**Hand-over note after the customer visit: small servo motor with brake and encoder**

The customer builds vertical screw axes for the assembly machines of a large electronics manufacturer. His price is renegotiated every year, so ours will be too. He needs a 100 W AC servo motor with a built-in holding brake and encoder: 12,000 a year, at a factory cost of no more than €120.

**Duty**
- 100 V AC drive, in his cabinet. 0.32 N m continuous at 3000 rpm, 0.98 N m peak, 4500 rpm top speed.
- The brake holds at least 0.32 N m when its 24 V DC fails, so that the axis doesn't drop.
- Encoder on 5 V: 2000 pulses a turn, index and start-up commutation signals.
- Shaft load: 76 N sideways, 5 mm from the shaft end, and 39 N along the shaft, either way.

**Fit**
- 40 mm square flange, 30 h7 pilot, four M4 screws on a 46 mm circle, put in from the motor's side. Shaft 8 h6, plain, ending 25 mm from the flange face.
- Motors stand in a row at 42 mm pitch, with the cables on a free side. Fixed outlet parts may stand out 12 mm there.
- No longer than 140 mm behind the flange face. No heavier than 900 g with cables and plugs, as some axes ride on another axis.
- Two flying cables with circular plastic plugs: shell 13 for power and brake, shell 17 for the encoder. Each must survive an accidental pull of 50 N.

**Surroundings**
- Indoors, up to 40 °C, some dust: IP40. All metal that can be touched must be earthed.

He expects us to come back with savings each year, so parts that only we can buy from one place will hurt us.

# The design

**What the axis asks of the motor**

1. *Torque density.* A 20 mm rotor, 38 mm long, needs a shear stress of 0.32 / (2π × 0.010² × 0.038) = 13 kPa continuously and 41 kPa at peak. That is reasonable for neodymium magnets. Ferrite gives about a third of the flux, so the stack would grow by some 76 mm and the motor would pass 140 mm. Neodymium it is.

2. *Shaft load.* The side load acts 20 mm before the flange face. With bearing centres 4.3 and 99 mm behind it, the front bearing carries 76 × 119 / 94.7 = 96 N and the rear one 20 N.

**Using the whole 40 mm for the stator**

3. *No outer tube.* At 42 mm pitch, with 1 mm of air, a tubed motor may be 41 mm wide. A 2 mm wall leaves a 37 mm stack, which gives (37/40)² = 86 % of the torque per length, and the tube is one more machined part. I let the painted edges of the laminations be the wall, which also serves the cost aim. Four M2 × 50 screws clamp the stack between two brackets.

4. *Room for the mounting screws.* Concave reliefs run along the corners of front bracket and stack. The stack's have a radius of 3.75 mm and leave a 7 mm screw head 0.26 mm. In the front bracket, where the head comes to rest, the same reliefs would leave about 0.3 mm, and the screw can shift by (4.5 - 4) / 2 = 0.25 mm in its hole. There the radius is 4 mm about the screw's axis, which leaves 0.5 mm. The castings behind have a 40.2 mm barrel there, 2.9 mm from the screw's axis: enough for a 3 mm key, not for the head, so the screw enters sideways beside the stack.

5. *Centring and earth.* Turned pilots would eat into the yoke. Instead, two 2 × 24 mm slotted spring pins from each end centre the brackets. They overlap by 4.4 mm mid-stack, so every sheet touches a pin and is earthed through the lug on the rear bracket.

**A winding that a needle can make**

6. *Twelve slots, ten poles.* Cogging repeats 60 times a turn, against 24 with eight poles, and is weaker for it. Each tooth has its own coil, wound in place: 27 turns of 0.45 mm wire, with 1.2 mm free between coils. Distributed coils would need longer end turns.

7. *Insulation.* PET-based liners (class F laminate) line the slots and locate moulded end insulators. Wedges shut the slots. A ring board joins the coil ends, and epoxy covers its joints against brake dust.

8. *Electrical check.* Four coils of 0.27 Ω make a phase, so copper loses 3 × 2.2² × 1.08 = 16 W cold. At 0.145 N m/A, the phase EMF at 4500 rpm is 0.145 × 471 / 3 = 23 V, or 56 V peak between lines, against a 141 V link.

**A rotor that goes in from behind**

9. *Rotor.* One ring magnet is bonded on a turned steel core with 0.05 mm of flexible epoxy. At peak torque the bond sees 126 N on 1,860 mm², or 0.07 MPa. The air gap is 0.4 mm. I estimate the worst eccentricity at 0.27 mm, to be measured.

10. *Bearings.* The front 698 is 19 mm across and passes the 20.8 mm stator bore, so the finished rotor enters from the rear. It floats against a wave washer of 33 N. The rear 696 locates the shaft. A bearing in the rear bracket would leave the code disc on some 50 mm of overhung shaft; I put it behind the brake, next to the disc. A 39 N pull exceeds the preload, so its outer ring is bonded and its inner ring clamped.

11. *Shaft.* Hardened stainless 420. Bending is highest in the 7.6 mm relief under the front bearing's rear edge: 1,808 N mm / 43.1 mm³ = 42 MPa.

**Holding without power**

12. *Brake.* Three springs of 17.7 N press armature, friction disc and fixed plate together. Two faces at 10.6 mm mean radius and a friction of 0.4 hold 2 × 0.4 × 53 × 0.0106 = 0.45 N m. A lining that bore further in would hold less, so both faces are relieved inside 18.5 mm. If one M2.5 set screw carried this torque to the shaft and worked loose, the axis would drop and its load could fall on someone. So the hub's bore has a flat that sits on a flat of the shaft. The flat's edge, 1.9 mm from its middle, takes 0.45 / 0.0019 = 237 N over some 8 mm, which is little for steel. The screw only keeps the hub from sliding and rattling. Without it the backlash grows by about 4°, and the armature stops the hub after 1 mm, still inside the disc.

13. *Release.* The coil draws 24 / 74 = 0.32 A and pulls the armature across a 0.15 mm gap. I estimate 80 N of pull hot, on 21.6 V, to be tested. Spacers 7.55 mm long set the gap. They are stainless 303, so they lead no flux round it, and the thin screws inside them lead little.

**Reading the shaft beside a magnet**

14. *Encoder.* A magnetic sensor would sit close to the brake's stray field. I take an optical one: a 500-line glass disc and a phased-array sensor that interpolates fourfold and needs no mask, which saves a part and its alignment. The gap is 0.74 mm, within its 0.3 to 1.2 mm.

**Cables within 12 mm**

15. *Outlets.* The black cable lies along the motor under a moulded block 9.5 mm high. A crimped ferrule behind a rib takes its pull. Two of its cores feed the brake through a small plug under the block. The grey cable leaves the cover through a grommet, with a tie inside to take its pull.

**Making**

- *Die cast A380, machined, painted:* both brackets, brake housing, end cover. Their roughly 50 cm³ in zinc would add about 0.2 kg and break the mass limit. They need 0.55° of outside draft and 0.4 mm of stock on machined faces.
- *Stamped:* 76 laminations of M400-50A, in a progressive die. Armature and fixed plate are DC01, blanked, ground and phosphated.
- *Die cut:* liners, then folded hot; label. *Sawn from profile:* PBT-GF30 wedges.
- *Injection moulded:* end insulators, bobbin (round its two terminals) and outlet block in PBT-GF30; encoder base in PPS-GF40. The outlet bush is pressed in NBR.
- *Turned:* shaft (its flats milled, then hardened and ground), rotor core and field cup in free-cutting steel, spacers, brass disc hub.
- *Sintered:* square brake hub with the flat in its bore, sized and tapped; milling four flats on each would cost more.
- *Others:* phenolic friction disc, hot pressed and faced; coiled springs; cold-headed long M2 screws; etched FR4 boards.
- *Bought:* bearings, magnet, wire, sensor, diode, code disc, connectors, cables and standard screws.

**Assembly**

1. Stack and bond the sheets; add pins, liners and end insulators; wind; push in wedges; solder the ring board; varnish.
2. Fit the brackets and tie screws. Solder the power cores, pot the board and screw down the earth lug while the rear is open.
3. Guide in the magnetised, balanced rotor, then fit the brake hub.
4. Build the brake into its housing. Release it with 24 V, slide the housing on and turn the shaft until the hub drops into the disc.
5. Fit encoder base, disc and board. Phase the disc with the board live, and tighten the nut.
6. Plug in and tie the grey cable; close the cover; fit the outlet block and plugs.

For service, the cover comes off with two screws. The brake needs encoder and outlet block removed first, and the code disc phased again.

**Check against the brief**

- Continuous and peak torque: to be tested. Speed: voltage suffices; to be tested on the drive.
- Brake: 0.45 N m calculated; to be tested, as it rests on the friction.
- Encoder: the 5 V sensor gives 500 × 4 = 2000 pulses, index and commutation signals. Still open: the line driver that sends them over three pairs isn't in the model yet and must go on the board.
- Shaft load: met for the shaft's strength, 42 MPa × 3 for the relief's notch = 126 MPa, against over 400 MPa in fatigue for hardened 420. Along the shaft: met, 39 N put 0.2 MPa on a bond good for some 5 MPa. Bearing life to be tested.
- Flange, pilot and shaft: met, 40 mm square, 30 h7, four 4.5 mm holes on 46 mm, 8 h6 ending at 25 mm. Screw access: to be tested on the customer's plate. The screw can shift by 0.25 mm in its hole, and its head has 0.5 mm beside the front bracket and 0.26 mm beside the stack.
- Row pitch: met, 40.4 mm plus paint, against 42 mm. Length: met, 126.5 of 140 mm.
- Outlet parts: met, 9.5 of 12 mm. The grey cable itself leaves square to the side and needs bending room beyond.
- Mass: met, 810 of 900 g, estimated with cables and plugs.
- Plugs: met, shells 13 and 17. Cable pull: to be tested. The grey cable's tie has a 7.8 mm band behind an 8 mm hole, so only its head catches the wall; it needs a washer wider than the hole.
- IP40: to be tested. There is no shaft seal, only a 0.3 mm ring gap and a shielded bearing.
- Earthing: to be tested for continuity through pins, screws and bearings.
- 40 °C: to be tested. The wire carries 2.2 / 0.159 = 14 A/mm², so the motor leans on its mounting plate for cooling. The winding's temperature there, with the brake coil's 7.8 W, must be worked out first.
- €120 at 12,000 a year: not costed; parts, tools and labour must be priced. The missing tube, winding in place, sintered hub and maskless sensor serve it.

Open weak spots: the braked shaft has about 1.6° of backlash, and the customer must be asked whether his axis may move by that much. The magnet, the sensor, its code disc, the Molex board connector and the M2 × 50 tie screws, longer than the standard range, are special parts that need second sources before release.

design.py (build123d, millimetres) builds the pieces and their assembly, and ends with product, the parts list, where each made piece names the folder of its shop programs. Its other words: bodies: what moves as one, the first standing still; joins: how the copies of a body hold; joints: a tree, each at 0 in the pose drawn; after: joints that move first; stops: copies that meet at the end of a range; springs: their two ends; cables: drawn only; order: each copy with the way it comes from, and how far; show: about six seconds of the product at work; stands: false if it is held, hung or bolted down; mounted: what a wall, door or bench holds; in_place: wound, tied or threaded where it sits; yearly: how many are made in a year; spec: the ratings, loads, sizes and flows of such a product; drives: what moves each axis; tools: tool points with their payload; tolerances: datums, sizes and fits that matter, by piece. Part 1 of 3:

FILE: design.py
"""40 mm, 100 W AC servo motor with a 24 V holding brake and an optical encoder.

Pieces on the motor's axis have z toward the rear, x up and y toward the cables.
A station is a distance behind the flange face.
"""

import math

from build123d import *


# Body
BODY, CAST_BODY = 40, 40.4  # the rear castings are widest at their parting lines
FLANGE_T, FLANGE_CORNER_R = 5, 3
FRONT_L, STACK_L, REAR_L, HOUSING_L, COVER_L = 12, 38, 11, 39, 26.5
STACK_AT = FRONT_L
REAR_AT = STACK_AT + STACK_L
HOUSING_AT = REAR_AT + REAR_L
COVER_AT = HOUSING_AT + HOUSING_L
STACK_FLAT, CAST_FLAT = 25, 25.6  # width of the four flats between the corner reliefs
RELIEF_R, HEAD_RELIEF_R, EDGE_R, CREASE_R = 3.75, 4, 1.1, 0.8  # the front bracket's reliefs are wider, round the heads of the mounting screws
BARREL_D, BARREL_RUN_OUT = 40.2, 5  # convex floor of the reliefs behind the rear bracket
DRAFT, CORE_DRAFT, CAST_STOCK, CAST_FILLET = 0.55, 2, 0.4, 0.8
LEAD_IN, MOULD_FILLET = 0.3, 0.4

# Mounting face of the 40 mm servo frame: 30 h7 pilot, four M4 screws on PCD 46, 8 h6 shaft
PILOT_D, PILOT_H = 30, 2.5
MOUNT_PCD, MOUNT_HOLE_D = 46, 4.5
SHAFT_D, SHAFT_OUT = 8, 25

# Screws and dowels
M2, M2_PITCH, M2_CLEAR, M2_DEPTH = 2, 0.4, 2.2, 5
M3, M3_PITCH = 3, 0.5
SET_SCREW_D, SET_SCREW_PITCH, SET_SCREW_L = 2.5, 0.45, 3
DRILL_POINT = 140
TIE_X, TIE_Y, TIE_SEAT, TIE_BORE_D = 10, 17.1, 4, 4.1  # tie screws, sunk in the flange face
# Two spring pins from each end centre the brackets; they reach past the middle of the stack, and so earth every sheet
DOWEL_X, DOWEL_Y, DOWEL_D, DOWEL_L, DOWEL_OUT, DOWEL_PRESS = 17.9, 8, 2, 24, 2.8, 0.02
DOWEL_DEPTH, DOWEL_DRILL, DOWEL_DRILL_DEPTH = 3, 1.8, 3.7
HOUSING_SCREW_X, HOUSING_SCREW_Y, HOUSING_NOTCH = 17.8, 9.9, 3
COVER_SCREW_X, COVER_SCREW_Y, COVER_NOTCH = 10.4, 17.8, 2.2
NOTCH_R = 2.1
LONG_HEAD_D, LONG_HEAD_H, LONG_THREAD, HOUSING_SCREW_L, COVER_SCREW_L = 3.5, 1.5, 8, 40, 28
LONG_SHANK_D, RECESS_SPAN, RECESS_W, RECESS_H = M2 - 0.65 * M2_PITCH, 2, 0.5, 0.8
CORNERS = [(1, 1), (-1, 1), (-1, -1), (1, -1)]
TIE_SPOTS = [(a * TIE_X, b * TIE_Y) for a, b in CORNERS]
DOWEL_SPOTS = [(a * DOWEL_X, b * DOWEL_Y) for a, b in CORNERS]
FRONT_DOWELS, REAR_DOWELS = DOWEL_SPOTS[::2], DOWEL_SPOTS[1::2]
HOUSING_SPOTS = [(a * HOUSING_SCREW_X, b * HOUSING_SCREW_Y) for a, b in CORNERS]
COVER_SPOTS = [(a * COVER_SCREW_X, b * COVER_SCREW_Y) for a, b in CORNERS[::2]]

# Bearings as bore, outside, width, inner ring's outside, outer ring's inside
FRONT_BEARING, REAR_BEARING = (8, 19, 6, 11.5, 12), (6, 15, 5, 8.9, 9.4)
FRONT_BEARING_AT, REAR_BEARING_AT = 1.3, 96.5
FRONT_SHOULDER_AT = FRONT_BEARING_AT + FRONT_BEARING[2]
HUB_AT = REAR_BEARING_AT + REAR_BEARING[2]
BALL_R, RACE_DEPTH = 1, 0.25
SEAT_PLAY, BOND_PLAY = 0.01, 0.04  # the front outer ring slides in its seat, the rear one is bonded
WAVE_GAP, WAVE_D, WAVE_BORE, WAVE_T, WAVE_PRELOAD = 2.1, 18.7, 15, 0.25, 0.4  # 3.05 high when free: 33 N, and 16 to 51 N in a room of 2.6 to 1.6
FRONT_FLOOR_AT = FRONT_BEARING_AT - WAVE_GAP
CLIP_GROOVE_D, CLIP_GROOVE_W, CLIP_T = 7.6, 0.9, 0.8  # DIN 471, 8 mm

# Inside of the front and rear brackets
SHAFT_HOLE_D = 8.6
WINDING_ROOM_D, FRONT_LEDGE, FRONT_GROOVE = 34.9, 6, 2
FRONT_BOSS_D, FRONT_GROOVE_D = 23.6, 30.6
SPIGOT_D, SPIGOT_BORE, SPIGOT_H, SPIGOT_PLAY = 36, 33, 1.5, 0.03
EARTH_R, EARTH_ANGLE, EARTH_PAD_D, EARTH_PAD_T = 14, -35, 6, 4
EARTH_LUG_T, EARTH_BARREL, LOCK_WASHER_T = 0.5, (4, 8), 0.4
WIRE_NOTCH_W, WIRE_NOTCH_DEPTH = 6.5, 5.5

# Stator: twelve slots, a coil on each tooth
SHEET_T = 0.5
SHEETS = round(STACK_L / SHEET_T)  # a sheet more or less holds the pressed stack within 0.25 of its length
SLOTS, STATOR_BORE, TOOTH_W = 12, 20.8, 2.4
SLOT_PITCH = 360 / SLOTS
SLOT_MOUTH, SLOT_NECK, SLOT_SHOULDER, SLOT_FLOOR, SLOT_R = 1.5, 10.9, 11.3, 16.4, 0.6
NEEDLE_LANE = 1.2  # stays free for the winding needle, between the liner's lips and between the coils
LINER_T, LINER_GAP = 0.2, 0.02
WEDGE_HEAD_W, WEDGE_BLADE_T, WEDGE_BACK, WEDGE_ROOT, WEDGE_END = 2.8, 0.9, 11.7, 11.9, 16.1
INSULATOR_D, INSULATOR_WALL, INSULATOR_T, INSULATOR_H = 34.6, 0.8, 1.5, 4.5
LINER_L = STACK_L + 2 * INSULATOR_T  # the liners run on through the end insulators, and locate them
TAB_AT, TAB_H = 10.7, 4
COIL_IN, COIL_OUT, COIL_PLAY = 11.7, 16, 0.05
COIL_LEAD_D, COIL_LEAD_R, COIL_LEAD_PITCH, COIL_LEAD_OUT = 0.5, 15.1, 3, 0.6
RING_BOARD_D, RING_BOARD_BORE, RING_BOARD_T, RING_BOARD_HOLE_D, POTTING_T = 34.2, 21, 1, 0.8, 1.5
RING_BOARD_AT = REAR_AT + INSULATOR_H
PHASE_ANGLES, PHASE_HOLE_D, PHASE_WIRE_D = (135, 165, 195), 1.1, 1.2

# Rotor: one magnet ring of ten poles, which on twelve slots cogs by 1 % of the rated torque
MAGNET_GLUE, ROTOR_D = 0.05, 20
CORE_D, CORE_BORE, CORE_LIP_D, CORE_LIP_T, CORE_PRESS = 15.5, 9, 19, 1, 0.02
CORE_AT = STACK_AT - CORE_LIP_T
CORE_LAND, WAIST_RAMP = 8, 1  # the core is pressed on two lands, with a waist between
COLLAR_D, NECK_D, BRAKE_SEAT_D, TAIL_D, HUB_SEAT_D = 10.5, 8.8, 7.97, 7.7, 5.99  # rear bearing and disc hub slide on by hand
RELIEF_W, RELIEF_DEPTH, TIP_CHAMFER = 1, 0.2, 0.5
THREAD_D, THREAD_PITCH, THREAD_AT, THREAD_RELIEF_D, THREAD_RELIEF_W, SHAFT_END = 4, 0.7, 116, 3, 1.4, 122
CENTRE_D, FLAT_DEPTH, FLAT_L, FLAT_PLAY = 1.6, 0.5, 4, 0.05

# Brake: 53 N of springs hold 0.45 N m; the magnet pulls 118 N cold, and 80 N hot on 21.6 V
CUP_D, CUP_BORE, CUP_L, CUP_BACK_AT = 33, 8.6, 19, 95
CUP_AT = CUP_BACK_AT - CUP_L
WINDOW_IN_D, WINDOW_OUT_D, WINDOW_DEPTH = 14.6, 23, 16
CUP_PILOT_D, CUP_PILOT_BORE, CUP_PILOT_H = 15, 12.4, 1.4
CUP_SCREW_R, CUP_SCREW_ANGLES, CUP_TAP_DEPTH = 13.3, (30, 150, 270), 4
BRAKE_R, SPACER_ANGLES, SPRING_ANGLES = 14, (0, 120, 240), (60, 180, 300)
LEAD_SLOT_W, LEAD_SLOT_DEPTH, LEAD_NOTCH_W = 5, 3.2, 4.4
SPRING_D, SPRING_WIRE, SPRING_COILS, SPRING_FREE, POCKET_D, POCKET_DEPTH = 3.2, 0.6, 10, 11.5, 3.4, 9
BRAKE_GAP, ARMATURE_T, ARMATURE_BORE, GUIDE_W = 0.15, 2.4, 9, 3.7
DISC_D, DISC_T, DISC_PLAY, DISC_RELIEF_D, DISC_RELIEF = 23.6, 5, 0.1, 18.5, 0.3  # with the guides' play, 1.6 degrees of backlash
PLATE_D, PLATE_BORE, PLATE_T, EAR_D = 26, 18, 1.4, 5.6
SPACER_D, SPACER_L = 3.6, BRAKE_GAP + ARMATURE_T + DISC_T
ARMATURE_AT = CUP_AT - BRAKE_GAP - ARMATURE_T
DISC_AT = ARMATURE_AT - DISC_T
PLATE_AT = DISC_AT - PLATE_T
SQUARE, SQUARE_R, SQUARE_L, SQUARE_AT, SET_SCREW_AT = 13, 1.5, 8.5, 64, 66.5
SQUARE_NOSE, SQUARE_NOSE_ANGLE, PUNCH_LAND = 1, 35, 0.15
BOBBIN_D, BOBBIN_BORE, BOBBIN_L, BOBBIN_WALL, BOBBIN_TAPER, BRAKE_COIL_D = 22.8, 14.8, 15.3, 0.8, 0.15, 22.5
BOBBIN_AT = CUP_AT + WINDOW_DEPTH - BOBBIN_L
LUG_W, LUG_END, LUG_RISE, COIL_END_D = 4.6, 15.6, 0.4, 0.3
TERMINAL_R, TERMINAL_PITCH, TERMINAL_D, TERMINAL_L, TERMINAL_TAIL = 14.2, 2.2, 0.8, 6, 1
TERMINAL_SPOTS = [(side * TERMINAL_PITCH / 2, TERMINAL_R) for side in (1, -1)]
TERMINAL_AT = BOBBIN_AT + BOBBIN_WALL + TERMINAL_TAIL - TERMINAL_L
JACK_W, JACK_T, JACK_L, JACK_SUNK, JACK_PLAY, JACK_PITCH = 4.4, 3, 5, 1, 0.1, 1.25  # the brake's socket lies in a notch of the housing's mouth
JACK_COLLAR_W, JACK_COLLAR_T, JACK_WALL, JACK_DEPTH, JACK_GRIP = 5.8, 1, 0.5, 3.5, 2

# Brake housing and end cover inside
HOUSING_ROOM_D, HOUSING_DRAFT, CUP_SEAT_D = 35.5, 1.7, 33.6
LIP_D, LIP_T, REAR_BOSS_D = 12, 1.5, 19.6
RIM_D, RIM_BORE, RIM_H, RECESS_DEPTH = 35.6, 33, 1.5, 2
COVER_ROOM_D, COVER_END_T, COVER_EDGE_R, COVER_DRAFT = 35.1, 2, 0.7, 1.2
GUARD_BORE, GUARD_D, GUARD_H, GUARD_DRAFT = 10.6, 13, 7.5, 3

# Encoder: a phased-array sensor reads 500 lines of 0.12 mm pitch across 0.3 to 1.2 mm of air, and gives 2000 pulses a turn
BASE_D, BASE_WALL, BASE_H, DECK_T, DECK_BORE = 32.9, 0.8, 5, 1.5, 10
BASE_SCREW_R, BASE_SCREW_ANGLES, BOSS_D = 12.8, (70, 230), 4.6
POST_R, POST_ANGLES, POST_HOLE_D, POST_HOLE_DEPTH = 14.1, (30, 150, 270), 1.8, 6.2
OPTIC_R, OPTIC_ANGLE, TOWER_D, TOWER_END = 9.5, 330, 5.6, 109.2
LED_D, LED_FLANGE_D, LED_FLANGE_T, LED_L, LED_PLAY, LED_SEAT_AT = 3, 3.8, 0.8, 3.4, 0.1, 105.7
LED_LEAD, LED_LEAD_PITCH, LED_LEAD_R, LED_HOLE_D = 0.45, 2.54, 15, 0.8
CODE_DISC_AT, CODE_DISC_D, CODE_DISC_T = 110, 23, 0.76
HUB_D, HUB_BORE, HUB_FLANGE_D, HUB_FLANGE_T, HUB_END = 8.5, 6, 12, 1.3, 117
HUB_NECK_D, HUB_FLATS, HUB_FLATS_L = 9, 8, 2.5
WASHER_T, NUT_H = 0.8, 3.2
BOARD_AT, BOARD_D, BOARD_BORE, BOARD_T, BOARD_HOLE_D = 113.1, 33.6, 10.2, 1.2, 2.4
BOARD_TOP = BOARD_AT + BOARD_T
DETECTOR_H = 1.6
SOCKET_R, SOCKET_ANGLE, SOCKET_H, SOCKET_HOOD, PLUG_H, PLUG_PRESS, WAYS = 10.5, 210, 4.25, 1.4, 6.3, 0.04, 8

# Cable outlets and cables
POWER_CABLE_D, ENCODER_CABLE_D = 5.5, 6.2
OUTLET_AT, OUTLET_L, OUTLET_W, OUTLET_H, OUTLET_SHOULDER, OUTLET_CROWN, OUTLET_SLOPE = 43, 21, 14, 9.5, 5.2, 6, 3
OUTLET_SCREW_AT, OUTLET_SCREW_X, OUTLET_CABLE_H = 54, 6.7, 4.2
CHANNEL_W, OUTLET_WALL, BUSH_NOSE_W, BUSH_NOSE_L, BUSH_COLLAR_W, BUSH_COLLAR_L = 7.4, 1.6, 7.2, 2.5, 9, 2
RIB_SLOT_W, RIB_T, FERRULE_D, FERRULE_L, FERRULE_BITE = 5.6, 1.2, 7, 2.5, 0.03
FERRULE_AT = OUTLET_AT + OUTLET_WALL + BUSH_COLLAR_L + RIB_T
BUSH_SQUEEZE, GROMMET_BORE = 0.2, 5.6  # both rubbers are squeezed by about a fifth
STOP_TIE_Y, STOP_TIE_W, STOP_TIE_T = 14.4, 1.8, 0.8
OUTLET_SPOTS = [(OUTLET_SCREW_AT - OUTLET_AT, side * OUTLET_SCREW_X) for side in (1, -1)]
GROMMET_AT, GROMMET_HOLE_D, GROMMET_D, GROMMET_LIP, GROMMET_GRIP = 119.5, 8, 10, 1.5, 3.2
LABEL_AT, LABEL_L, LABEL_W, LABEL_T = 15.5, 34, 21, 0.1
PLUG_L, PLUG_CLAMP_AT, PLUG_CLAMP_L, PLUG_FLANGE, PLUG_COLLAR = 60, 52.5, 6, (11.5, 14.5), (26, 37)
POWER_PLUG_D, POWER_CLAMP_D, POWER_PLUG_TILT = 19.5, 13, 16
ENCODER_PLUG_D, ENCODER_CLAMP_D, ENCODER_PLUG_SLEW = 26, 16, 6
CONTACT_PITCH, CONTACT_FLOOR = 3.8, 9


def polar(radius, angle):
    return radius * math.cos(math.radians(angle)), radius * math.sin(math.radians(angle))


def lean(height, angle):
    return height * math.tan(math.radians(angle))


def outline(points, plane=Plane.XZ):
    """A closed outline through (u, v) or (u, v, corner radius); on XZ it is the half section of a turned shape."""
    with BuildSketch() as sketch:
        with BuildLine():
            Polyline([p[:2] for p in points], close=True)
        make_face()
        for u, v, radius in (p for p in points if len(p) == 3):
            fillet(sketch.vertices().sort_by_distance((u, v, 0))[0], radius)
    return plane * sketch.sketch


def ring(bore, d, start, end):
    return outline([(bore / 2, start), (d / 2, start), (d / 2, end), (bore / 2, end)])


def circles(builder, d, z):
    """A turned shape's round edges of that diameter at that height."""
    return [edge for edge in builder.edges().filter_by(GeomType.CIRCLE) if abs(edge.radius - d / 2) < 0.001 and abs(edge.arc_center.Z - z) < 0.001]


def blind_hole(d, depth, drill, drill_depth):
    """A tapped or reamed hole along -z, with its drilled end."""
    with BuildPart() as hole:
        revolve(outline([(0, 0), (d / 2, 0), (d / 2, -depth), (drill / 2, -depth), (drill / 2, -drill_depth),
                         (0, -drill_depth - lean(drill / 2, 90 - DRILL_POINT / 2))]), Axis.Z)
    return hole.part


def m2_hole(depth):
    return blind_hole(M2, depth, M2 - M2_PITCH, depth + 3 * M2_PITCH)


def dowel_hole():
    return blind_hole(DOWEL_D, DOWEL_DEPTH, DOWEL_DRILL, DOWEL_DRILL_DEPTH)


def facing_front(z):
    return Plane((0, 0, z), x_dir=(-1, 0, 0), z_dir=(0, 0, -1))


def body_section(size, flat, barrel=False, relief=RELIEF_R):
    """The square body with four corner reliefs, which let a key reach the mounting screws."""
    with BuildSketch() as section:
        Rectangle(size, size)
        with GridLocations(flat + size / 2, flat + size / 2, 2, 2):
            RectangleRounded(size / 2, size / 2, relief, mode=Mode.SUBTRACT)
        if barrel:
            Circle(BARREL_D / 2)
            fillet([v for v in section.vertices() if abs(math.hypot(v.X, v.Y) - BARREL_D / 2) < 0.01], CREASE_R)
        fillet([v for v in section.vertices() if max(abs(v.X), abs(v.Y)) > size / 2 - 0.01], EDGE_R)
    return section.sketch


def drafted(section, start, end):
    """The section from its parting plane at start to end, with the die's draft."""
    with BuildPart() as prism:
        extrude(Plane.XY.offset(start) * section, end - start)
        draft(prism.faces().filter_by(Plane.XY, reverse=True), Plane((0, 0, start), z_dir=(0, 0, end - start)), DRAFT)
    return prism.part


def corner_notches(spots):
    """Open pockets for screw heads at the edges of the flats."""
    reach = BODY / 4
    with BuildSketch() as notches:
        with Locations([(x + math.copysign(reach / 2 - NOTCH_R, x), y + math.copysign(reach / 2 - NOTCH_R, y)) for x, y in spots]):
            RectangleRounded(reach, reach, NOTCH_R)
    return notches.sketch


# Castings

def front_casting():
    face, back, floor = -CAST_STOCK, FRONT_L + CAST_STOCK, FRONT_FLOOR_AT + CAST_STOCK
    cored, wall = FRONT_BEARING[1] / 2 - CAST_STOCK, WINDING_ROOM_D / 2
    with BuildPart() as casting:
        with BuildSketch(mode=Mode.PRIVATE) as flange:
            RectangleRounded(BODY, BODY, FLANGE_CORNER_R)
        add(drafted(flange.sketch, face, FLANGE_T))
        add(drafted(body_section(BODY, MOUNT_PCD * math.sqrt(0.5) - 2 * HEAD_RELIEF_R, relief=HEAD_RELIEF_R), face, back))
        revolve(outline([(0, face), (PILOT_D / 2 + CAST_STOCK + lean(PILOT_H, 3), face),
                         (PILOT_D / 2 + CAST_STOCK, face - PILOT_H), (0, face - PILOT_H)]), Axis.Z)
        fillet(circles(casting, PILOT_D + 2 * (CAST_STOCK + lean(PILOT_H, 3)), face), CAST_FILLET)
        # Cored bearing seat, lightening groove and room for the end turns
        revolve(outline([(0, floor), (cored - lean(FRONT_SHOULDER_AT - floor, 3), floor, CAST_FILLET), (cored, FRONT_SHOULDER_AT),
                         (FRONT_BOSS_D / 2, FRONT_SHOULDER_AT, 0.5), (FRONT_BOSS_D / 2 + lean(FRONT_SHOULDER_AT - FRONT_GROOVE, 4), FRONT_GROOVE, CAST_FILLET),
                         (FRONT_GROOVE_D / 2, FRONT_GROOVE, CAST_FILLET), (FRONT_GROOVE_D / 2 + lean(FRONT_LEDGE - FRONT_GROOVE, 4), FRONT_LEDGE, 0.5),
                         (wall - lean(1, CORE_DRAFT), FRONT_LEDGE, CAST_FILLET), (wall + lean(back - FRONT_LEDGE - 1, CORE_DRAFT), back), (0, back)]),
                Axis.Z, mode=Mode.SUBTRACT)
    return casting.part


def make_front_bracket():
    floor, seat, pilot = FRONT_FLOOR_AT, (FRONT_BEARING[1] + SEAT_PLAY) / 2, PILOT_D / 2
    with BuildPart() as bracket:
        add(front_casting())
        revolve(outline([(0, -PILOT_H), (pilot - LEAD_IN, -PILOT_H), (pilot, LEAD_IN - PILOT_H), (pilot, 0), (BODY, 0),
                         (BODY, FRONT_L), (0, FRONT_L)]), Axis.Z, mode=Mode.INTERSECT)
        # Seat of the floating bearing
        revolve(outline([(0, -PILOT_H), (SHAFT_HOLE_D / 2, -PILOT_H), (SHAFT_HOLE_D / 2, floor), (seat, floor), (seat, FRONT_SHOULDER_AT - LEAD_IN),
                         (seat + LEAD_IN, FRONT_SHOULDER_AT), (0, FRONT_SHOULDER_AT)]), Axis.Z, mode=Mode.SUBTRACT)
        with Locations(facing_front(0)):
            with PolarLocations(MOUNT_PCD / 2, 4, 45):
                Hole(MOUNT_HOLE_D / 2, FLANGE_T)
            with Locations(TIE_SPOTS):
                CounterBoreHole(M2_CLEAR / 2, TIE_BORE_D / 2, TIE_SEAT, FRONT_L)
        with Locations([(x, y, FRONT_L) for x, y in FRONT_DOWELS]):
            add(dowel_hole(), mode=Mode.SUBTRACT)
    return bracket.part


def rear_casting():
    face, back, top = -CAST_STOCK, REAR_L + CAST_STOCK, REAR_L + SPIGOT_H + CAST_STOCK
    ledge, barrel, wall = REAR_L + SPIGOT_H - EARTH_PAD_T, BARREL_D / 2, WINDING_ROOM_D / 2
    with BuildPart() as casting:
        add(drafted(body_section(CAST_BODY, CAST_FLAT), back, face))
        # The barrel of the brake housing runs out into the concave reliefs
        revolve(outline([(0, back), (barrel, back), (barrel - lean(BARREL_RUN_OUT - 1, DRAFT), back - BARREL_RUN_OUT + 1, 3),
                         (barrel - 1.5, back - BARREL_RUN_OUT - 1.5), (0, back - BARREL_RUN_OUT - 1.5)]), Axis.Z)
        # Spigot, room for end turns and connection board, and the earth pad
        revolve(outline([(0, back), (SPIGOT_D / 2 + CAST_STOCK + lean(SPIGOT_H, 3), back), (SPIGOT_D / 2 + CAST_STOCK, top), (0, top)]), Axis.Z)
        revolve(outline([(0, face), (wall + lean(ledge - face - 1, CORE_DRAFT), face), (wall - lean(1, CORE_DRAFT), ledge - 0.8, CAST_FILLET),
                         (SPIGOT_BORE / 2 + lean(EARTH_PAD_T, 3), ledge), (SPIGOT_BORE / 2, top), (0, top)]), Axis.Z, mode=Mode.SUBTRACT)
        with BuildSketch(facing_front(top)):
            with Locations(Rot(0, 0, 180 - EARTH_ANGLE)):
                with Locations((EARTH_R, 0)):
                    Circle(EARTH_PAD_D / 2)
                    Rectangle(wall - EARTH_R, EARTH_PAD_D, align=(Align.MIN, Align.CENTER))
        extrude(amount=top - ledge, taper=3)
    return casting.part


def make_rear_bracket():
    spigot, top = (SPIGOT_D - SPIGOT_PLAY) / 2, REAR_L + SPIGOT_H
    with BuildPart() as bracket:
        add(rear_casting())
        revolve(outline([(0, 0), (BODY, 0), (BODY, REAR_L), (spigot, REAR_L), (spigot, top - LEAD_IN), (spigot - LEAD_IN, top), (0, top)]),
                Axis.Z, mode=Mode.INTERSECT)
        with Locations([Plane((x, y, 0), z_dir=(0, 0, -1)) for x, y in TIE_SPOTS]):
            add(m2_hole(M2_DEPTH), mode=Mode.SUBTRACT)
        with Locations([Plane((x, y, 0), z_dir=(0, 0, -1)) for x, y in REAR_DOWELS]):
            add(dowel_hole(), mode=Mode.SUBTRACT)
        with Locations([(x, y, REAR_L) for x, y in HOUSING_SPOTS]):
            add(m2_hole(M2_DEPTH), mode=Mode.SUBTRACT)
        # Earth thread, notch for the leads and threads for the outlet block
        with Locations((*polar(EARTH_R, EARTH_ANGLE), top)):
            Hole(M3 / 2, EARTH_PAD_T)
        with Locations((0, BODY / 2, REAR_L - WIRE_NOTCH_DEPTH)):
            Box(WIRE_NOTCH_W, BODY / 4, REAR_L, align=(Align.CENTER, Align.CENTER, Align.MIN), mode=Mode.SUBTRACT)
        with Locations([Plane((side * OUTLET_SCREW_X, CAST_BODY / 2, OUTLET_SCREW_AT - REAR_AT), z_dir=(0, 1, 0)) for side in (1, -1)]):
            Hole(M2 / 2, M2_DEPTH)
    return bracket.part


def housing_casting():
    face, back, floor = -CAST_STOCK, HOUSING_L + CAST_STOCK, CUP_BACK_AT - HOUSING_AT - CAST_STOCK
    lip, boss_top = HUB_AT - HOUSING_AT - CAST_STOCK, HUB_AT - HOUSING_AT + LIP_T
    cored, hole = REAR_BEARING[1] / 2 - CAST_STOCK, LIP_D / 2 - CAST_STOCK
    with BuildPart() as casting:
        add(drafted(body_section(CAST_BODY, CAST_FLAT, barrel=True), face, back))
        # Bearing boss, the rim that centres encoder base and cover, and the room for the brake
        revolve(outline([(0, back), (REAR_BOSS_D / 2, back), (REAR_BOSS_D / 2 - lean(boss_top - back, 3), boss_top, 0.5), (0, boss_top)]), Axis.Z)
        fillet(circles(casting, REAR_BOSS_D, back), CAST_FILLET)
        revolve(outline([(RIM_BORE / 2 - CAST_STOCK - lean(RIM_H, 4), back), (RIM_D / 2 + CAST_STOCK + lean(RIM_H, 4), back),
                         (RIM_D / 2 + CAST_STOCK, back + RIM_H), (RIM_BORE / 2 - CAST_STOCK, back + RIM_H)]), Axis.Z)
        revolve(outline([(0, face), (HOUSING_ROOM_D / 2, face), (HOUSING_ROOM_D / 2 - lean(floor - face, HOUSING_DRAFT), floor, CAST_FILLET),
                         (cored, floor), (cored - lean(lip - floor, 3), lip, CAST_FILLET), (hole, lip), (hole - lean(boss_top - lip, 4), boss_top), (0, boss_top)]),
                Axis.Z, mode=Mode.SUBTRACT)
    return casting.part


def make_brake_housing():
    floor, lip, boss_top = CUP_BACK_AT - HOUSING_AT, HUB_AT - HOUSING_AT, HUB_AT - HOUSING_AT + LIP_T
    seat, rim, rim_top = (REAR_BEARING[1] + BOND_PLAY) / 2, (RIM_D - SPIGOT_PLAY) / 2, HOUSING_L + RIM_H
    with BuildPart() as housing:
        add(housing_casting())
        revolve(outline([(REAR_BOSS_D / 2, boss_top), (LIP_D / 2, boss_top), (LIP_D / 2, lip), (seat, lip), (seat, floor + LEAD_IN), (seat + LEAD_IN, floor),
                         (CUP_SEAT_D / 2, floor), (CUP_SEAT_D / 2, RECESS_DEPTH), (SPIGOT_D / 2, RECESS_DEPTH), (SPIGOT_D / 2, LEAD_IN),
                         (SPIGOT_D / 2 + LEAD_IN, 0), (BODY, 0), (BODY, HOUSING_L), (rim, HOUSING_L), (rim, rim_top - LEAD_IN), (rim - LEAD_IN, rim_top),
                         (RIM_BORE / 2, rim_top), (RIM_BORE / 2, HOUSING_L), (REAR_BOSS_D / 2, HOUSING_L)]), Axis.Z, mode=Mode.INTERSECT)
        extrude(Plane.XY.offset(HOUSING_L - HOUSING_NOTCH) * corner_notches(HOUSING_SPOTS), HOUSING_NOTCH, mode=Mode.SUBTRACT)
        with Locations((0, 0, HOUSING_L)):
            with Locations(HOUSING_SPOTS):
                Hole(M2_CLEAR / 2, HOUSING_L)
            # Holes for cover, field cup and encoder base
            with Locations(COVER_SPOTS):
                add(m2_hole(M2_DEPTH), mode=Mode.SUBTRACT)
            with Locations([polar(CUP_SCREW_R, angle) for angle in CUP_SCREW_ANGLES]):
                Hole(M2_CLEAR / 2, HOUSING_L - floor)
            with Locations([polar(BASE_SCREW_R, angle) for angle in BASE_SCREW_ANGLES]):
                Hole(M2 / 2, HOUSING_L - floor)
        # Notch for the brake's socket, under the outlet block
        with Locations((0, BODY / 2, 0)):
            Box(JACK_W + JACK_PLAY, BODY / 4, 2 * JACK_SUNK, mode=Mode.SUBTRACT)
    return housing.part


def cover_casting():
    face, end = -CAST_STOCK, COVER_L - COVER_END_T
    tip, slope = end - GUARD_H, lean(GUARD_H, GUARD_DRAFT)
    with BuildPart() as casting:
        add(drafted(body_section(CAST_BODY, CAST_FLAT, barrel=True), face, COVER_L))
        fillet(casting.faces().sort_by(Axis.Z)[-1].edges(), COVER_EDGE_R)
        extrude(Plane.XY.offset(COVER_L - COVER_NOTCH) * corner_notches(COVER_SPOTS), COVER_NOTCH, taper=-3, mode=Mode.SUBTRACT)
        # Room for the encoder
        revolve(outline([(0, face), (COVER_ROOM_D / 2, face), (COVER_ROOM_D / 2 - lean(end - face, COVER_DRAFT), end, CAST_FILLET), (0, end)]),
                Axis.Z, mode=Mode.SUBTRACT)
        # A collar keeps the encoder's leads off the turning hub nut
        revolve(outline([(GUARD_BORE / 2, tip), (GUARD_D / 2, tip), (GUARD_D / 2 + slope, end), (GUARD_BORE / 2 - slope, end)]), Axis.Z)
        fillet(circles(casting, GUARD_D + 2 * slope, end) + circles(casting, GUARD_BORE - 2 * slope, end), CAST_FILLET)
    return casting.part


def make_end_cover():
    with BuildPart() as cover:
        add(cover_casting())
        revolve(outline([(0, RECESS_DEPTH), (RIM_D / 2, RECESS_DEPTH), (RIM_D / 2, LEAD_IN), (RIM_D / 2 + LEAD_IN, 0), (BODY, 0),
                         (BODY, COVER_L), (0, COVER_L)]), Axis.Z, mode=Mode.INTERSECT)
        with Locations([(x, y, COVER_L) for x, y in COVER_SPOTS]):
            Hole(M2_CLEAR / 2, COVER_L)
        with Locations(Plane((0, CAST_BODY / 2, GROMMET_AT - COVER_AT), z_dir=(0, 1, 0))):
            Hole(GROMMET_HOLE_D / 2, BODY / 4)
    return cover.part


# Stator

def slot_half_width(radius, inset=0):
    """Half the slot's width between two parallel-sided teeth, at that distance along the slot."""
    return lean(radius, SLOT_PITCH / 2) - (TOOTH_W / 2 + inset) / math.cos(math.radians(SLOT_PITCH / 2))


def slot_points():
    """One slot along +x, open to the bore."""
    side = [(STATOR_BORE / 2 - 1, SLOT_MOUTH / 2), (SLOT_NECK, SLOT_MOUTH / 2), (SLOT_SHOULDER, slot_half_width(SLOT_SHOULDER)),
            (SLOT_FLOOR, slot_half_width(SLOT_FLOOR), SLOT_R)]
    return [(u, -v, *r) for u, v, *r in side] + side[::-1]


def shoulder_angle():
    return math.degrees(math.atan2(SLOT_SHOULDER - SLOT_NECK, slot_half_width(SLOT_SHOULDER) - SLOT_MOUTH / 2))


def on_shoulder(inset, v=None):
    """A point at that distance behind a tooth's tip: v from the slot's middle, or else in the corner to the flank."""
    slope = lean(1, shoulder_angle())
    middle = SLOT_NECK - slope * SLOT_MOUTH / 2 + inset * math.hypot(1, slope)
    if v is None:
        v = slot_half_width(middle, inset) / (1 - lean(slope, SLOT_PITCH / 2))
    return middle + slope * v, v


def make_lamination():
    with BuildPart() as lamination:
        with BuildSketch():
            add(body_section(BODY, STACK_FLAT))
            # Bore, slots and holes
            Circle(STATOR_BORE / 2, mode=Mode.SUBTRACT)
            with PolarLocations(0, SLOTS, SLOT_PITCH / 2):
                add(outline(slot_points(), Plane.XY), mode=Mode.SUBTRACT)
            with Locations(TIE_SPOTS):
                Circle(M2_CLEAR / 2, mode=Mode.SUBTRACT)
            with Locations(DOWEL_SPOTS):
                Circle(DOWEL_D / 2, mode=Mode.SUBTRACT)
        extrude(amount=SHEET_T)
    return lamination.part


def make_slot_liner():  # its lips turn in behind the tips of the teeth
    outer, inner = LINER_GAP, LINER_GAP + LINER_T
    tip, across = on_shoulder(outer, NEEDLE_LANE / 2), polar(LINER_T, -shoulder_angle())
    side = [(SLOT_FLOOR - outer, slot_half_width(SLOT_FLOOR - outer, outer), SLOT_R), (*on_shoulder(outer), SLOT_R), tip, (tip[0] + across[0], tip[1] + across[1]),
            (*on_shoulder(inner), SLOT_R - LINER_T), (SLOT_FLOOR - inner, slot_half_width(SLOT_FLOOR - inner, inner), SLOT_R - LINER_T)]
    with BuildPart() as liner:
        extrude(outline(side + [(u, -v, *r) for u, v, *r in side[::-1]], Plane.XY), LINER_L, dir=(0, 0, 1))
    return liner.part


def wedge_points():
    """The head lies on the liner's lips and shuts the slot; the blade parts the two coils."""
    behind = 2 * LINER_GAP + LINER_T
    side = [on_shoulder(behind, WEDGE_BLADE_T / 2), on_shoulder(behind, WEDGE_HEAD_W / 2), (WEDGE_BACK, WEDGE_HEAD_W / 2),
            (WEDGE_ROOT, WEDGE_BLADE_T / 2), (WEDGE_END, WEDGE_BLADE_T / 2)]
    return [(u, -v) for u, v in side] + side[::-1]


def make_slot_wedge():
    with BuildPart() as wedge:
        extrude(outline(wedge_points(), Plane.XY), LINER_L, dir=(0, 0, 1))
    return wedge.part


def make_end_insulator():
    with BuildPart() as insulator:
        with BuildSketch():
            Circle(INSULATOR_D / 2)
            Circle(TAB_AT - 0.15, mode=Mode.SUBTRACT)
            with PolarLocations(0, SLOTS, SLOT_PITCH / 2):
                add(outline(slot_points(), Plane.XY), mode=Mode.SUBTRACT)
        extrude(amount=INSULATOR_T)
        # The outer wall and a tab on each tooth keep the end turns in place
        wall, slope = INSULATOR_D / 2, lean(INSULATOR_H - INSULATOR_T, 0.6)
        revolve(outline([(wall - INSULATOR_WALL - 2 * slope, INSULATOR_T), (wall, INSULATOR_T), (wall - slope, INSULATOR_H),
                         (wall - slope - INSULATOR_WALL, INSULATOR_H)]), Axis.Z)
        with BuildSketch(Plane.XY.offset(INSULATOR_T)):
            with PolarLocations(TAB_AT, SLOTS):
                Rectangle(INSULATOR_WALL + 0.06, TOOTH_W, align=(Align.MIN, Align.CENTER))
        extrude(amount=TAB_H - INSULATOR_T, taper=0.6)
    return insulator.part


def make_stator_coil():  # 27 turns of 0.45 mm wire round the tooth on +x, with both its ends
    inner, length = TOOTH_W / 2 + LINER_GAP + LINER_T + COIL_PLAY, LINER_L
    with BuildPart() as coil:
        for radius in (COIL_IN, COIL_OUT):
            half = lean(radius, SLOT_PITCH / 2) - NEEDLE_LANE / 2 / math.cos(math.radians(SLOT_PITCH / 2))
            with BuildSketch(Plane.YZ.offset(radius)):
                with Locations((0, STACK_L / 2)):
                    RectangleRounded(2 * half, length + 2 * (half - inner), half - inner + 0.4)
        loft(ruled=True)
        with Locations((0, 0, STACK_L / 2)):
            Box(BODY, 2 * inner, length, mode=Mode.SUBTRACT)
        with PolarLocations(SLOT_FLOOR - LINER_GAP - LINER_T - COIL_PLAY, 2, -SLOT_PITCH / 2, SLOT_PITCH, endpoint=True):
            Box(BODY, BODY, 4 * STACK_L, align=(Align.MIN, Align.CENTER, Align.CENTER), mode=Mode.SUBTRACT)
        with BuildSketch(Plane.XY.offset(STACK_L + INSULATOR_T + 0.5)):
            with Locations([(COIL_LEAD_R, side * COIL_LEAD_PITCH / 2) for side in (1, -1)]):
                Circle(COIL_LEAD_D / 2)
        extrude(amount=INSULATOR_H - INSULATOR_T - 0.5 + RING_BOARD_T + COIL_LEAD_OUT)
    return coil.part


def make_connection_board():
    with BuildPart() as board:
        with BuildSketch():
            Circle(RING_BOARD_D / 2)
            Circle(RING_BOARD_BORE / 2, mode=Mode.SUBTRACT)
            with PolarLocations(COIL_LEAD_R, SLOTS):
                with GridLocations(0, COIL_LEAD_PITCH, 1, 2):
                    Circle(RING_BOARD_HOLE_D / 2, mode=Mode.SUBTRACT)
            with Locations([polar(COIL_LEAD_R, angle) for angle in PHASE_ANGLES]):
                Circle(PHASE_HOLE_D / 2, mode=Mode.SUBTRACT)
        extrude(amount=RING_BOARD_T)
    return board.part


def make_board_potting():  # it covers every live joint against the brake's dust, and holds the phase leads
    with BuildPart() as potting:
        revolve(ring(RING_BOARD_BORE, RING_BOARD_D, 0, POTTING_T), Axis.Z)
        with PolarLocations(COIL_LEAD_R, SLOTS):
            with GridLocations(0, COIL_LEAD_PITCH, 1, 2):
                Hole(COIL_LEAD_D / 2, COIL_LEAD_OUT)
        with Locations([polar(COIL_LEAD_R, angle) for angle in PHASE_ANGLES]):
            Hole(PHASE_WIRE_D / 2)
    return potting.part


def make_rating_label():
    with BuildPart() as label:
        with BuildSketch():
            RectangleRounded(LABEL_L, LABEL_W, 0.5)
        extrude(amount=LABEL_T)
    return label.part


# Rotor

def shaft_steps():
    """Diameter, start and end of each step, from the output end."""
    return [(SHAFT_D, -SHAFT_OUT, FRONT_SHOULDER_AT), (COLLAR_D, FRONT_SHOULDER_AT, CORE_AT), (CORE_BORE + CORE_PRESS, CORE_AT, REAR_AT),
            (NECK_D, REAR_AT, SQUARE_AT), (BRAKE_SEAT_D, SQUARE_AT, SQUARE_AT + SQUARE_L), (TAIL_D, SQUARE_AT + SQUARE_L, REAR_BEARING_AT),
            (HUB_SEAT_D, REAR_BEARING_AT, THREAD_AT), (THREAD_D, THREAD_AT, SHAFT_END)]


def shaft_grooves():
    """Diameter, start and width of the clip's groove, the grinding reliefs and the thread's relief."""
    return [(CLIP_GROOVE_D, FRONT_BEARING_AT - CLIP_GROOVE_W, CLIP_GROOVE_W), (SHAFT_D - 2 * RELIEF_DEPTH, FRONT_SHOULDER_AT - RELIEF_W, RELIEF_W),
            (CORE_BORE - 2 * RELIEF_DEPTH, CORE_AT, RELIEF_W), (SHAFT_D - 2 * RELIEF_DEPTH, SQUARE_AT, RELIEF_W),
            (REAR_BEARING[0] - 2 * RELIEF_DEPTH, REAR_BEARING_AT, RELIEF_W), (THREAD_RELIEF_D, THREAD_AT, THREAD_RELIEF_W)]


def shaft_waist():
    """Diameter and station of the corners of the waist under the rotor core."""
    land, start, end = CORE_BORE + CORE_PRESS, STACK_AT + CORE_LAND, REAR_AT - CORE_LAND
    return [(land, start), (NECK_D, start + WAIST_RAMP), (NECK_D, end - WAIST_RAMP), (land, end)]


def make_shaft():
    side = [point for d, start, end in shaft_steps() for point in ((d / 2, start), (d / 2, end))]
    cone = lean(CENTRE_D / 2, 60)
    with BuildPart() as shaft:
        revolve(outline([(0, cone - SHAFT_OUT), (CENTRE_D / 2, -SHAFT_OUT), *side, (CENTRE_D / 2, SHAFT_END), (0, SHAFT_END - cone)]), Axis.Z)
        for d, station, size in ((SHAFT_D, -SHAFT_OUT, TIP_CHAMFER), (THREAD_D, SHAFT_END, TIP_CHAMFER), (HUB_SEAT_D, THREAD_AT, LEAD_IN)):
            chamfer(circles(shaft, d, station), size)
        for d, start, width in shaft_grooves():
            revolve(ring(d, 2 * COLLAR_D, start, start + width), Axis.Z, mode=Mode.SUBTRACT)
        revolve(outline([(d / 2, station) for d, station in shaft_waist()]), Axis.Z, mode=Mode.SUBTRACT)
        # Flat for the brake hub's set screw
        with Locations((SHAFT_D / 2 - FLAT_DEPTH, 0, SET_SCREW_AT)):
            Box(SHAFT_D, SHAFT_D, FLAT_L, align=(Align.MIN, Align.CENTER, Align.CENTER), mode=Mode.SUBTRACT)
        # Opposite, the flat that carries the brake's torque; it runs out to the rear, so that the hub slides on
        with Locations((FLAT_DEPTH - SHAFT_D / 2, 0, SQUARE_AT)):
            Box(SHAFT_D, SHAFT_D, SHAFT_END - SQUARE_AT, align=(Align.MAX, Align.CENTER, Align.MIN), mode=Mode.SUBTRACT)
    return shaft.part


def make_rotor_core():
    bore, end = CORE_BORE / 2, CORE_LIP_T + STACK_L
    with BuildPart() as core:
        revolve(outline([(bore + LEAD_IN, 0), (CORE_LIP_D / 2, 0), (CORE_LIP_D / 2, CORE_LIP_T), (CORE_D / 2, CORE_LIP_T), (CORE_D / 2, end - LEAD_IN),
                         (CORE_D / 2 - LEAD_IN, end), (bore, end), (bore, LEAD_IN)]), Axis.Z)
    return core.part


def make_magnet():
    with BuildPart() as magnet:
        revolve(ring(CORE_D + 2 * MAGNET_GLUE, ROTOR_D, 0, STACK_L), Axis.Z)
        chamfer(magnet.edges().filter_by(GeomType.CIRCLE), LEAD_IN)
    return magnet.part


def make_inner_ring(bearing):
    bore, _, width, shoulder, _ = bearing
    with BuildPart() as inner:
        revolve(ring(bore, shoulder, 0, width), Axis.Z)
        chamfer(inner.edges().filter_by(GeomType.CIRCLE).sort_by(SortBy.RADIUS)[:2], LEAD_IN)
        with Locations((0, 0, width / 2)):
            Torus(shoulder / 2 + BALL_R - RACE_DEPTH, BALL_R + 0.03, mode=Mode.SUBTRACT)
    return inner.part


def make_outer_ring(bearing):  # with its balls and shields
    _, d, width, shoulder, shield = bearing
    with BuildPart() as outer:
        revolve(ring(shield, d, 0, width), Axis.Z)
        chamfer(outer.edges().filter_by(GeomType.CIRCLE).sort_by(SortBy.RADIUS)[-2:], LEAD_IN)
        with Locations((0, 0, width / 2)):
            Torus(shoulder / 2 + BALL_R - RACE_DEPTH, BALL_R)
    return outer.part


def make_wave_washer():
    rise, steps = (WAVE_GAP + WAVE_PRELOAD - WAVE_T) / 2, 12
    with BuildPart() as washer:
        for half in (0, 180):
            angles = [half + 180 * k / steps for k in range(steps + 1)]
            lows = [WAVE_GAP / 2 - WAVE_T / 2 + rise * math.cos(math.radians(3 * angle)) for angle in angles]
            loft([Rot(0, 0, angle) * ring(WAVE_BORE, WAVE_D, low, low + WAVE_T) for angle, low in zip(angles, lows)])
    return washer.part


def make_retaining_ring():
    with BuildPart() as clip:
        with BuildSketch():
            with Locations((-0.35, 0)):
                Circle(CLIP_GROOVE_D / 2 + 1.15)
            with Locations([(5.1, side * 1.8) for side in (1, -1)]):
                RectangleRounded(3.4, 2.4, 1)
                Circle(0.6, mode=Mode.SUBTRACT)
            Circle(CLIP_GROOVE_D / 2, mode=Mode.SUBTRACT)
            Rectangle(SHAFT_D, 1.2, align=(Align.MIN, Align.CENTER), mode=Mode.SUBTRACT)
        extrude(amount=CLIP_T)
    return clip.part


# Brake

def make_field_cup():
    edge, pilot, end = CUP_D / 2, CUP_PILOT_D / 2, CUP_L + CUP_PILOT_H
    with BuildPart() as cup:
        revolve(outline([(CUP_BORE / 2, 0), (edge, 0), (edge, CUP_L - LEAD_IN), (edge - LEAD_IN, CUP_L), (pilot, CUP_L), (pilot, end - LEAD_IN),
                         (pilot - LEAD_IN, end), (CUP_PILOT_BORE / 2, end), (CUP_PILOT_BORE / 2, CUP_L), (CUP_BORE / 2, CUP_L)]), Axis.Z)
        revolve(ring(WINDOW_IN_D, WINDOW_OUT_D, 0, WINDOW_DEPTH), Axis.Z, mode=Mode.SUBTRACT)
        with Locations([polar(BRAKE_R, angle) for angle in SPRING_ANGLES]):
            Hole(POCKET_D / 2, POCKET_DEPTH)
        with Locations([Plane((*polar(BRAKE_R, angle), 0), z_dir=(0, 0, -1)) for angle in SPACER_ANGLES]):
            add(m2_hole(CUP_TAP_DEPTH), mode=Mode.SUBTRACT)
        with Locations([(*polar(CUP_SCREW_R, angle), CUP_L) for angle in CUP_SCREW_ANGLES]):
            add(m2_hole(CUP_TAP_DEPTH), mode=Mode.SUBTRACT)
        # Slot for the bobbin's lug
        with Locations((0, WINDOW_IN_D / 2 + 1, 0)):
            Box(LEAD_SLOT_W, edge, LEAD_SLOT_DEPTH, align=(Align.CENTER, Align.MIN, Align.MIN), mode=Mode.SUBTRACT)
    return cup.part

def winding_room(d):
    """Half section of the room between the bobbin's flanges, out to that diameter."""
    root = BOBBIN_BORE / 2 + BOBBIN_WALL + BOBBIN_TAPER
    flange = BOBBIN_WALL + BOBBIN_TAPER * (BOBBIN_D - d) / (BOBBIN_D - 2 * root)
    return outline([(root, BOBBIN_WALL + BOBBIN_TAPER, MOULD_FILLET), (d / 2, flange), (d / 2, BOBBIN_L - flange),
                    (root, BOBBIN_L - BOBBIN_WALL - BOBBIN_TAPER, MOULD_FILLET)])


def make_bobbin():
    with BuildPart() as bobbin:
        revolve(outline([(BOBBIN_BORE / 2 + BOBBIN_TAPER, 0), (BOBBIN_D / 2, 0), (BOBBIN_D / 2, BOBBIN_L), (BOBBIN_BORE / 2, BOBBIN_L)]), Axis.Z)
        revolve(winding_room(BOBBIN_D), Axis.Z, mode=Mode.SUBTRACT)
        # A lug is moulded round the two terminals, and clocks the bobbin in the field cup
        root = BOBBIN_D / 2 - 2 * BOBBIN_WALL
        with BuildSketch(Plane.XY.offset(BOBBIN_WALL)):
            with Locations((0, root)):
                RectangleRounded(LUG_W, LUG_END - root, MOULD_FILLET, align=(Align.CENTER, Align.MIN))
            with Locations(TERMINAL_SPOTS):
                Circle(TERMINAL_D / 2, mode=Mode.SUBTRACT)
        extrude(amount=-BOBBIN_WALL - LUG_RISE)
    return bobbin.part


def make_coil_terminal():
    with BuildPart() as terminal:
        Cylinder(TERMINAL_D / 2, TERMINAL_L, align=(Align.CENTER, Align.CENTER, Align.MIN))
        chamfer(terminal.edges().filter_by(GeomType.CIRCLE), TERMINAL_D / 8)
    return terminal.part


def make_brake_coil():  # 1240 turns of 0.15 mm wire, 74 ohms; its twisted ends are wrapped round the terminals
    low, root = BOBBIN_WALL + BOBBIN_TAPER, BRAKE_COIL_D / 2 - BOBBIN_WALL
    with BuildPart() as coil:
        revolve(winding_room(BRAKE_COIL_D), Axis.Z)
        with Locations([Plane((x, root, low + COIL_END_D), z_dir=(0, 1, 0)) for x, _ in TERMINAL_SPOTS]):
            Cylinder(COIL_END_D / 2, TERMINAL_R - root, align=(Align.CENTER, Align.CENTER, Align.MIN))
        with Locations([(x, y, low) for x, y in TERMINAL_SPOTS]):
            Cylinder(TERMINAL_D / 2 + COIL_END_D, 2 * COIL_END_D, align=(Align.CENTER, Align.CENTER, Align.MIN))
            Hole(TERMINAL_D / 2, TERMINAL_TAIL)
    return coil.part


def make_brake_socket():  # z points out of the motor; its collar lies on the housing's flat
    with BuildPart() as socket:
        Box(JACK_T, JACK_W, JACK_L, align=(Align.CENTER, Align.CENTER, Align.MAX))
        Box(JACK_T, JACK_COLLAR_W, JACK_COLLAR_T, align=(Align.CENTER, Align.CENTER, Align.MIN))
        extrude(Plane.XY.offset(JACK_COLLAR_T) * jack_section(0), -JACK_DEPTH, mode=Mode.SUBTRACT)
    return socket.part


def jack_section(press):
    """The plug's nose, with the groove that keys it."""
    with BuildSketch() as nose:
        Rectangle(JACK_T - 2 * JACK_WALL, JACK_W - 2 * JACK_WALL + press)
        with Locations((JACK_T / 2 - JACK_WALL, 0)):
            Rectangle(JACK_WALL, JACK_WALL, mode=Mode.SUBTRACT)
    return nose.sketch


def make_brake_plug():
    with BuildPart() as plug:
        extrude(Plane.XY.offset(JACK_COLLAR_T) * jack_section(PLUG_PRESS), -JACK_DEPTH)
        with Locations((0, 0, JACK_COLLAR_T)):
            Box(JACK_T - JACK_WALL, JACK_W, JACK_GRIP, align=(Align.CENTER, Align.CENTER, Align.MIN))
    return plug.part


def make_brake_spring():
    with BuildPart() as spring:
        revolve(ring(SPRING_D - 2 * SPRING_WIRE, SPRING_D, 0, POCKET_DEPTH + BRAKE_GAP), Axis.Z)
    return spring.part


def armature_notches():
    """Width, and the radius and angle of the inner centre, of the three guides and the terminals' notch."""
    return [(GUIDE_W, BRAKE_R, angle) for angle in SPACER_ANGLES] + [(LEAD_NOTCH_W, TERMINAL_R, 90)]


def make_armature():
    with BuildPart() as armature:
        with BuildSketch():
            Circle(CUP_D / 2)
            Circle(ARMATURE_BORE / 2, mode=Mode.SUBTRACT)
            for width, radius, angle in armature_notches():
                with PolarLocations(radius + width, 1, angle):
                    SlotCenterToCenter(2 * width, width, mode=Mode.SUBTRACT)
        extrude(amount=ARMATURE_T)
    return armature.part


def plate_outline():
    with BuildSketch() as plate:
        Circle(PLATE_D / 2)
        with PolarLocations(BRAKE_R - EAR_D / 2, len(SPACER_ANGLES), SPACER_ANGLES[0]):
            SlotCenterToCenter(EAR_D, EAR_D)
        fillet([v for v in plate.vertices() if abs(math.hypot(v.X, v.Y) - PLATE_D / 2) < 0.01], 1)
    return plate.sketch


def make_fixed_plate():
    with BuildPart() as plate:
        extrude(plate_outline(), PLATE_T)
        Hole(PLATE_BORE / 2)
        with Locations([polar(BRAKE_R, angle) for angle in SPACER_ANGLES]):
            Hole(M2_CLEAR / 2)
    return plate.part


def make_spacer():
    with BuildPart() as spacer:
        revolve(ring(M2_CLEAR, SPACER_D, 0, SPACER_L), Axis.Z)
    return spacer.part


def make_friction_disc(stock=0):  # with stock on both faces as it leaves the mould
    with BuildPart() as disc:
        with BuildSketch(Plane.XY.offset(-stock)):
            Circle(DISC_D / 2)
            RectangleRounded(SQUARE + DISC_PLAY, SQUARE + DISC_PLAY, SQUARE_R, mode=Mode.SUBTRACT)
        extrude(amount=DISC_T + 2 * stock)
        # Both faces are relieved, so that the lining bears near its rim
        for face, out in ((0, -1), (DISC_T, 1)):
            floor, top = face - out * DISC_RELIEF, face + out * stock
            revolve(outline([(0, floor), (DISC_RELIEF_D / 2, floor), (DISC_RELIEF_D / 2 + lean(DISC_RELIEF + stock, 15), top), (0, top)]), Axis.Z, mode=Mode.SUBTRACT)
        chamfer([edge for floor in disc.faces().filter_by(Plane.XY).sort_by(Axis.Z)[1:3] for edge in floor.inner_wires()[0].edges()], LEAD_IN)
    return disc.part


def brake_hub_blank(bore):
    with BuildPart() as blank:
        with BuildSketch():
            RectangleRounded(SQUARE, SQUARE, SQUARE_R)
        extrude(amount=SQUARE_L - SQUARE_NOSE)
        # The nose finds the released friction disc, wherever it lies between the spacers
        with BuildSketch(Plane.XY.offset(SQUARE_L - SQUARE_NOSE)):
            RectangleRounded(SQUARE - 2 * PUNCH_LAND, SQUARE - 2 * PUNCH_LAND, SQUARE_R - PUNCH_LAND)
        extrude(amount=SQUARE_NOSE, taper=SQUARE_NOSE_ANGLE)
        Hole(bore / 2)
        # A flat in the bore holds the shaft, with or without the set screw
        with Locations((FLAT_DEPTH - FLAT_PLAY - SHAFT_D / 2, 0, 0)):
            Box(1, SHAFT_D, SQUARE_L, align=(Align.MAX, Align.CENTER, Align.MIN))
    return blank.part


def make_brake_hub():
    with BuildPart() as hub:
        add(brake_hub_blank(SHAFT_D))
        Cone(SHAFT_D / 2 + LEAD_IN, SHAFT_D / 2 - FLAT_DEPTH, LEAD_IN + FLAT_DEPTH, align=(Align.CENTER, Align.CENTER, Align.MIN), mode=Mode.SUBTRACT)
        with Locations(Plane((SQUARE / 2, 0, SET_SCREW_AT - SQUARE_AT), z_dir=(1, 0, 0))):
            Hole(SET_SCREW_D / 2, SQUARE / 2)
    return hub.part


# Encoder

def make_encoder_base():
    edge, deck, inside = BASE_D / 2, BASE_H - DECK_T, BASE_D / 2 - BASE_WALL
    slot, optic = LED_FLANGE_D + LED_PLAY, Rot(0, 0, OPTIC_ANGLE)
    with BuildPart() as base:
        revolve(outline([(DECK_BORE / 2, BASE_H), (edge, BASE_H), (edge - lean(BASE_H, 0.6), 0), (inside, 0),
                         (inside - lean(deck, 1), deck, 0.4), (DECK_BORE / 2, deck)]), Axis.Z)
        with BuildSketch(facing_front(deck)):
            for angle in BASE_SCREW_ANGLES:
                with PolarLocations(BASE_SCREW_R, 1, 180 - angle):
                    Circle(BOSS_D / 2)
                    Rectangle(edge - BASE_SCREW_R - 0.4, BOSS_D, align=(Align.MIN, Align.CENTER))
        extrude(amount=deck, taper=1)
        with Locations([(*polar(BASE_SCREW_R, angle), 0) for angle in BASE_SCREW_ANGLES]):
            Cone(M2_CLEAR / 2 + 0.1, M2_CLEAR / 2 + 0.05, BASE_H, align=(Align.CENTER, Align.CENTER, Align.MIN), mode=Mode.SUBTRACT)
        # Three posts carry the board
        with BuildSketch(Plane.XY.offset(BASE_H)):
            with Locations([polar(POST_R, angle) for angle in POST_ANGLES]):
                Circle(BOSS_D / 2)
        extrude(amount=BOARD_AT - COVER_AT - BASE_H, taper=0.6)
        with Locations([(*polar(POST_R, angle), BOARD_AT - COVER_AT) for angle in POST_ANGLES]):
            Cone(POST_HOLE_D / 2 - 0.06, POST_HOLE_D / 2, POST_HOLE_DEPTH, align=(Align.CENTER, Align.CENTER, Align.MAX), mode=Mode.SUBTRACT)
        # A tower holds the diode
        with BuildSketch(Plane.XY.offset(BASE_H)):
            with Locations(polar(OPTIC_R, OPTIC_ANGLE)):
                Circle(TOWER_D / 2)
        extrude(amount=TOWER_END - COVER_AT - BASE_H, taper=0.6)
        with Locations((*polar(OPTIC_R, OPTIC_ANGLE), LED_SEAT_AT - COVER_AT)):
            Cone((LED_D + LED_PLAY) / 2, (LED_D + LED_PLAY) / 2 + 0.04, TOWER_END - LED_SEAT_AT, align=(Align.CENTER, Align.CENTER, Align.MIN), mode=Mode.SUBTRACT)
            Cylinder(slot / 2, LED_SEAT_AT - COVER_AT - deck, align=(Align.CENTER, Align.CENTER, Align.MAX), mode=Mode.SUBTRACT)
        with Locations(optic * Pos(OPTIC_R, 0, BASE_H)):
            Box(LED_LEAD_R + LED_LEAD - OPTIC_R - 0.1, slot - 0.4, DECK_T + 0.5, align=(Align.MIN, Align.CENTER, Align.MAX), mode=Mode.SUBTRACT)
    return base.part


def make_encoder_led():  # its leads run out in a slot of the deck and up to the board
    low, out, top, half = -LED_FLANGE_T - 1, LED_LEAD_R - OPTIC_R, BOARD_TOP + 0.8 - LED_SEAT_AT, LED_LEAD / 2
    with BuildPart() as led:
        revolve(outline([(0, -LED_FLANGE_T), (LED_FLANGE_D / 2, -LED_FLANGE_T), (LED_FLANGE_D / 2, 0), (LED_D / 2, 0),
                         (LED_D / 2, LED_L, LED_D / 2 - 0.1), (0, LED_L)]), Axis.Z)
        lead = [(-half, -LED_FLANGE_T), (-half, low - half, 0.7), (out + half, low - half, 0.7), (out + half, top), (out - half, top),
                (out - half, low + half, 0.25), (half, low + half, 0.25), (half, -LED_FLANGE_T)]
        for side in (1, -1):
            extrude(outline(lead, Plane.XZ.offset(side * LED_LEAD_PITCH / 2)), half, both=True)
    return led.part


def make_disc_hub():
    bore, seat, end = HUB_BORE / 2, CODE_DISC_AT - HUB_AT, HUB_END - HUB_AT
    with BuildPart() as hub:
        revolve(outline([(bore + LEAD_IN, 0), (HUB_D / 2, 0), (HUB_D / 2, seat - HUB_FLANGE_T), (HUB_FLANGE_D / 2, seat - HUB_FLANGE_T), (HUB_FLANGE_D / 2, seat),
                         (HUB_NECK_D / 2, seat), (HUB_NECK_D / 2, end - LEAD_IN), (HUB_NECK_D / 2 - LEAD_IN, end), (bore, end), (bore, LEAD_IN)]), Axis.Z)
        # The neck stands through the board; a spanner on its flats phases the disc to the rotor's poles, and holds it while the nut is tightened
        with Locations((0, 0, end - HUB_FLATS_L)):
            with PolarLocations(HUB_FLATS / 2, 2):
                Box(HUB_FLATS, HUB_NECK_D, HUB_FLATS_L, align=(Align.MIN, Align.CENTER, Align.MIN), mode=Mode.SUBTRACT)
    return hub.part
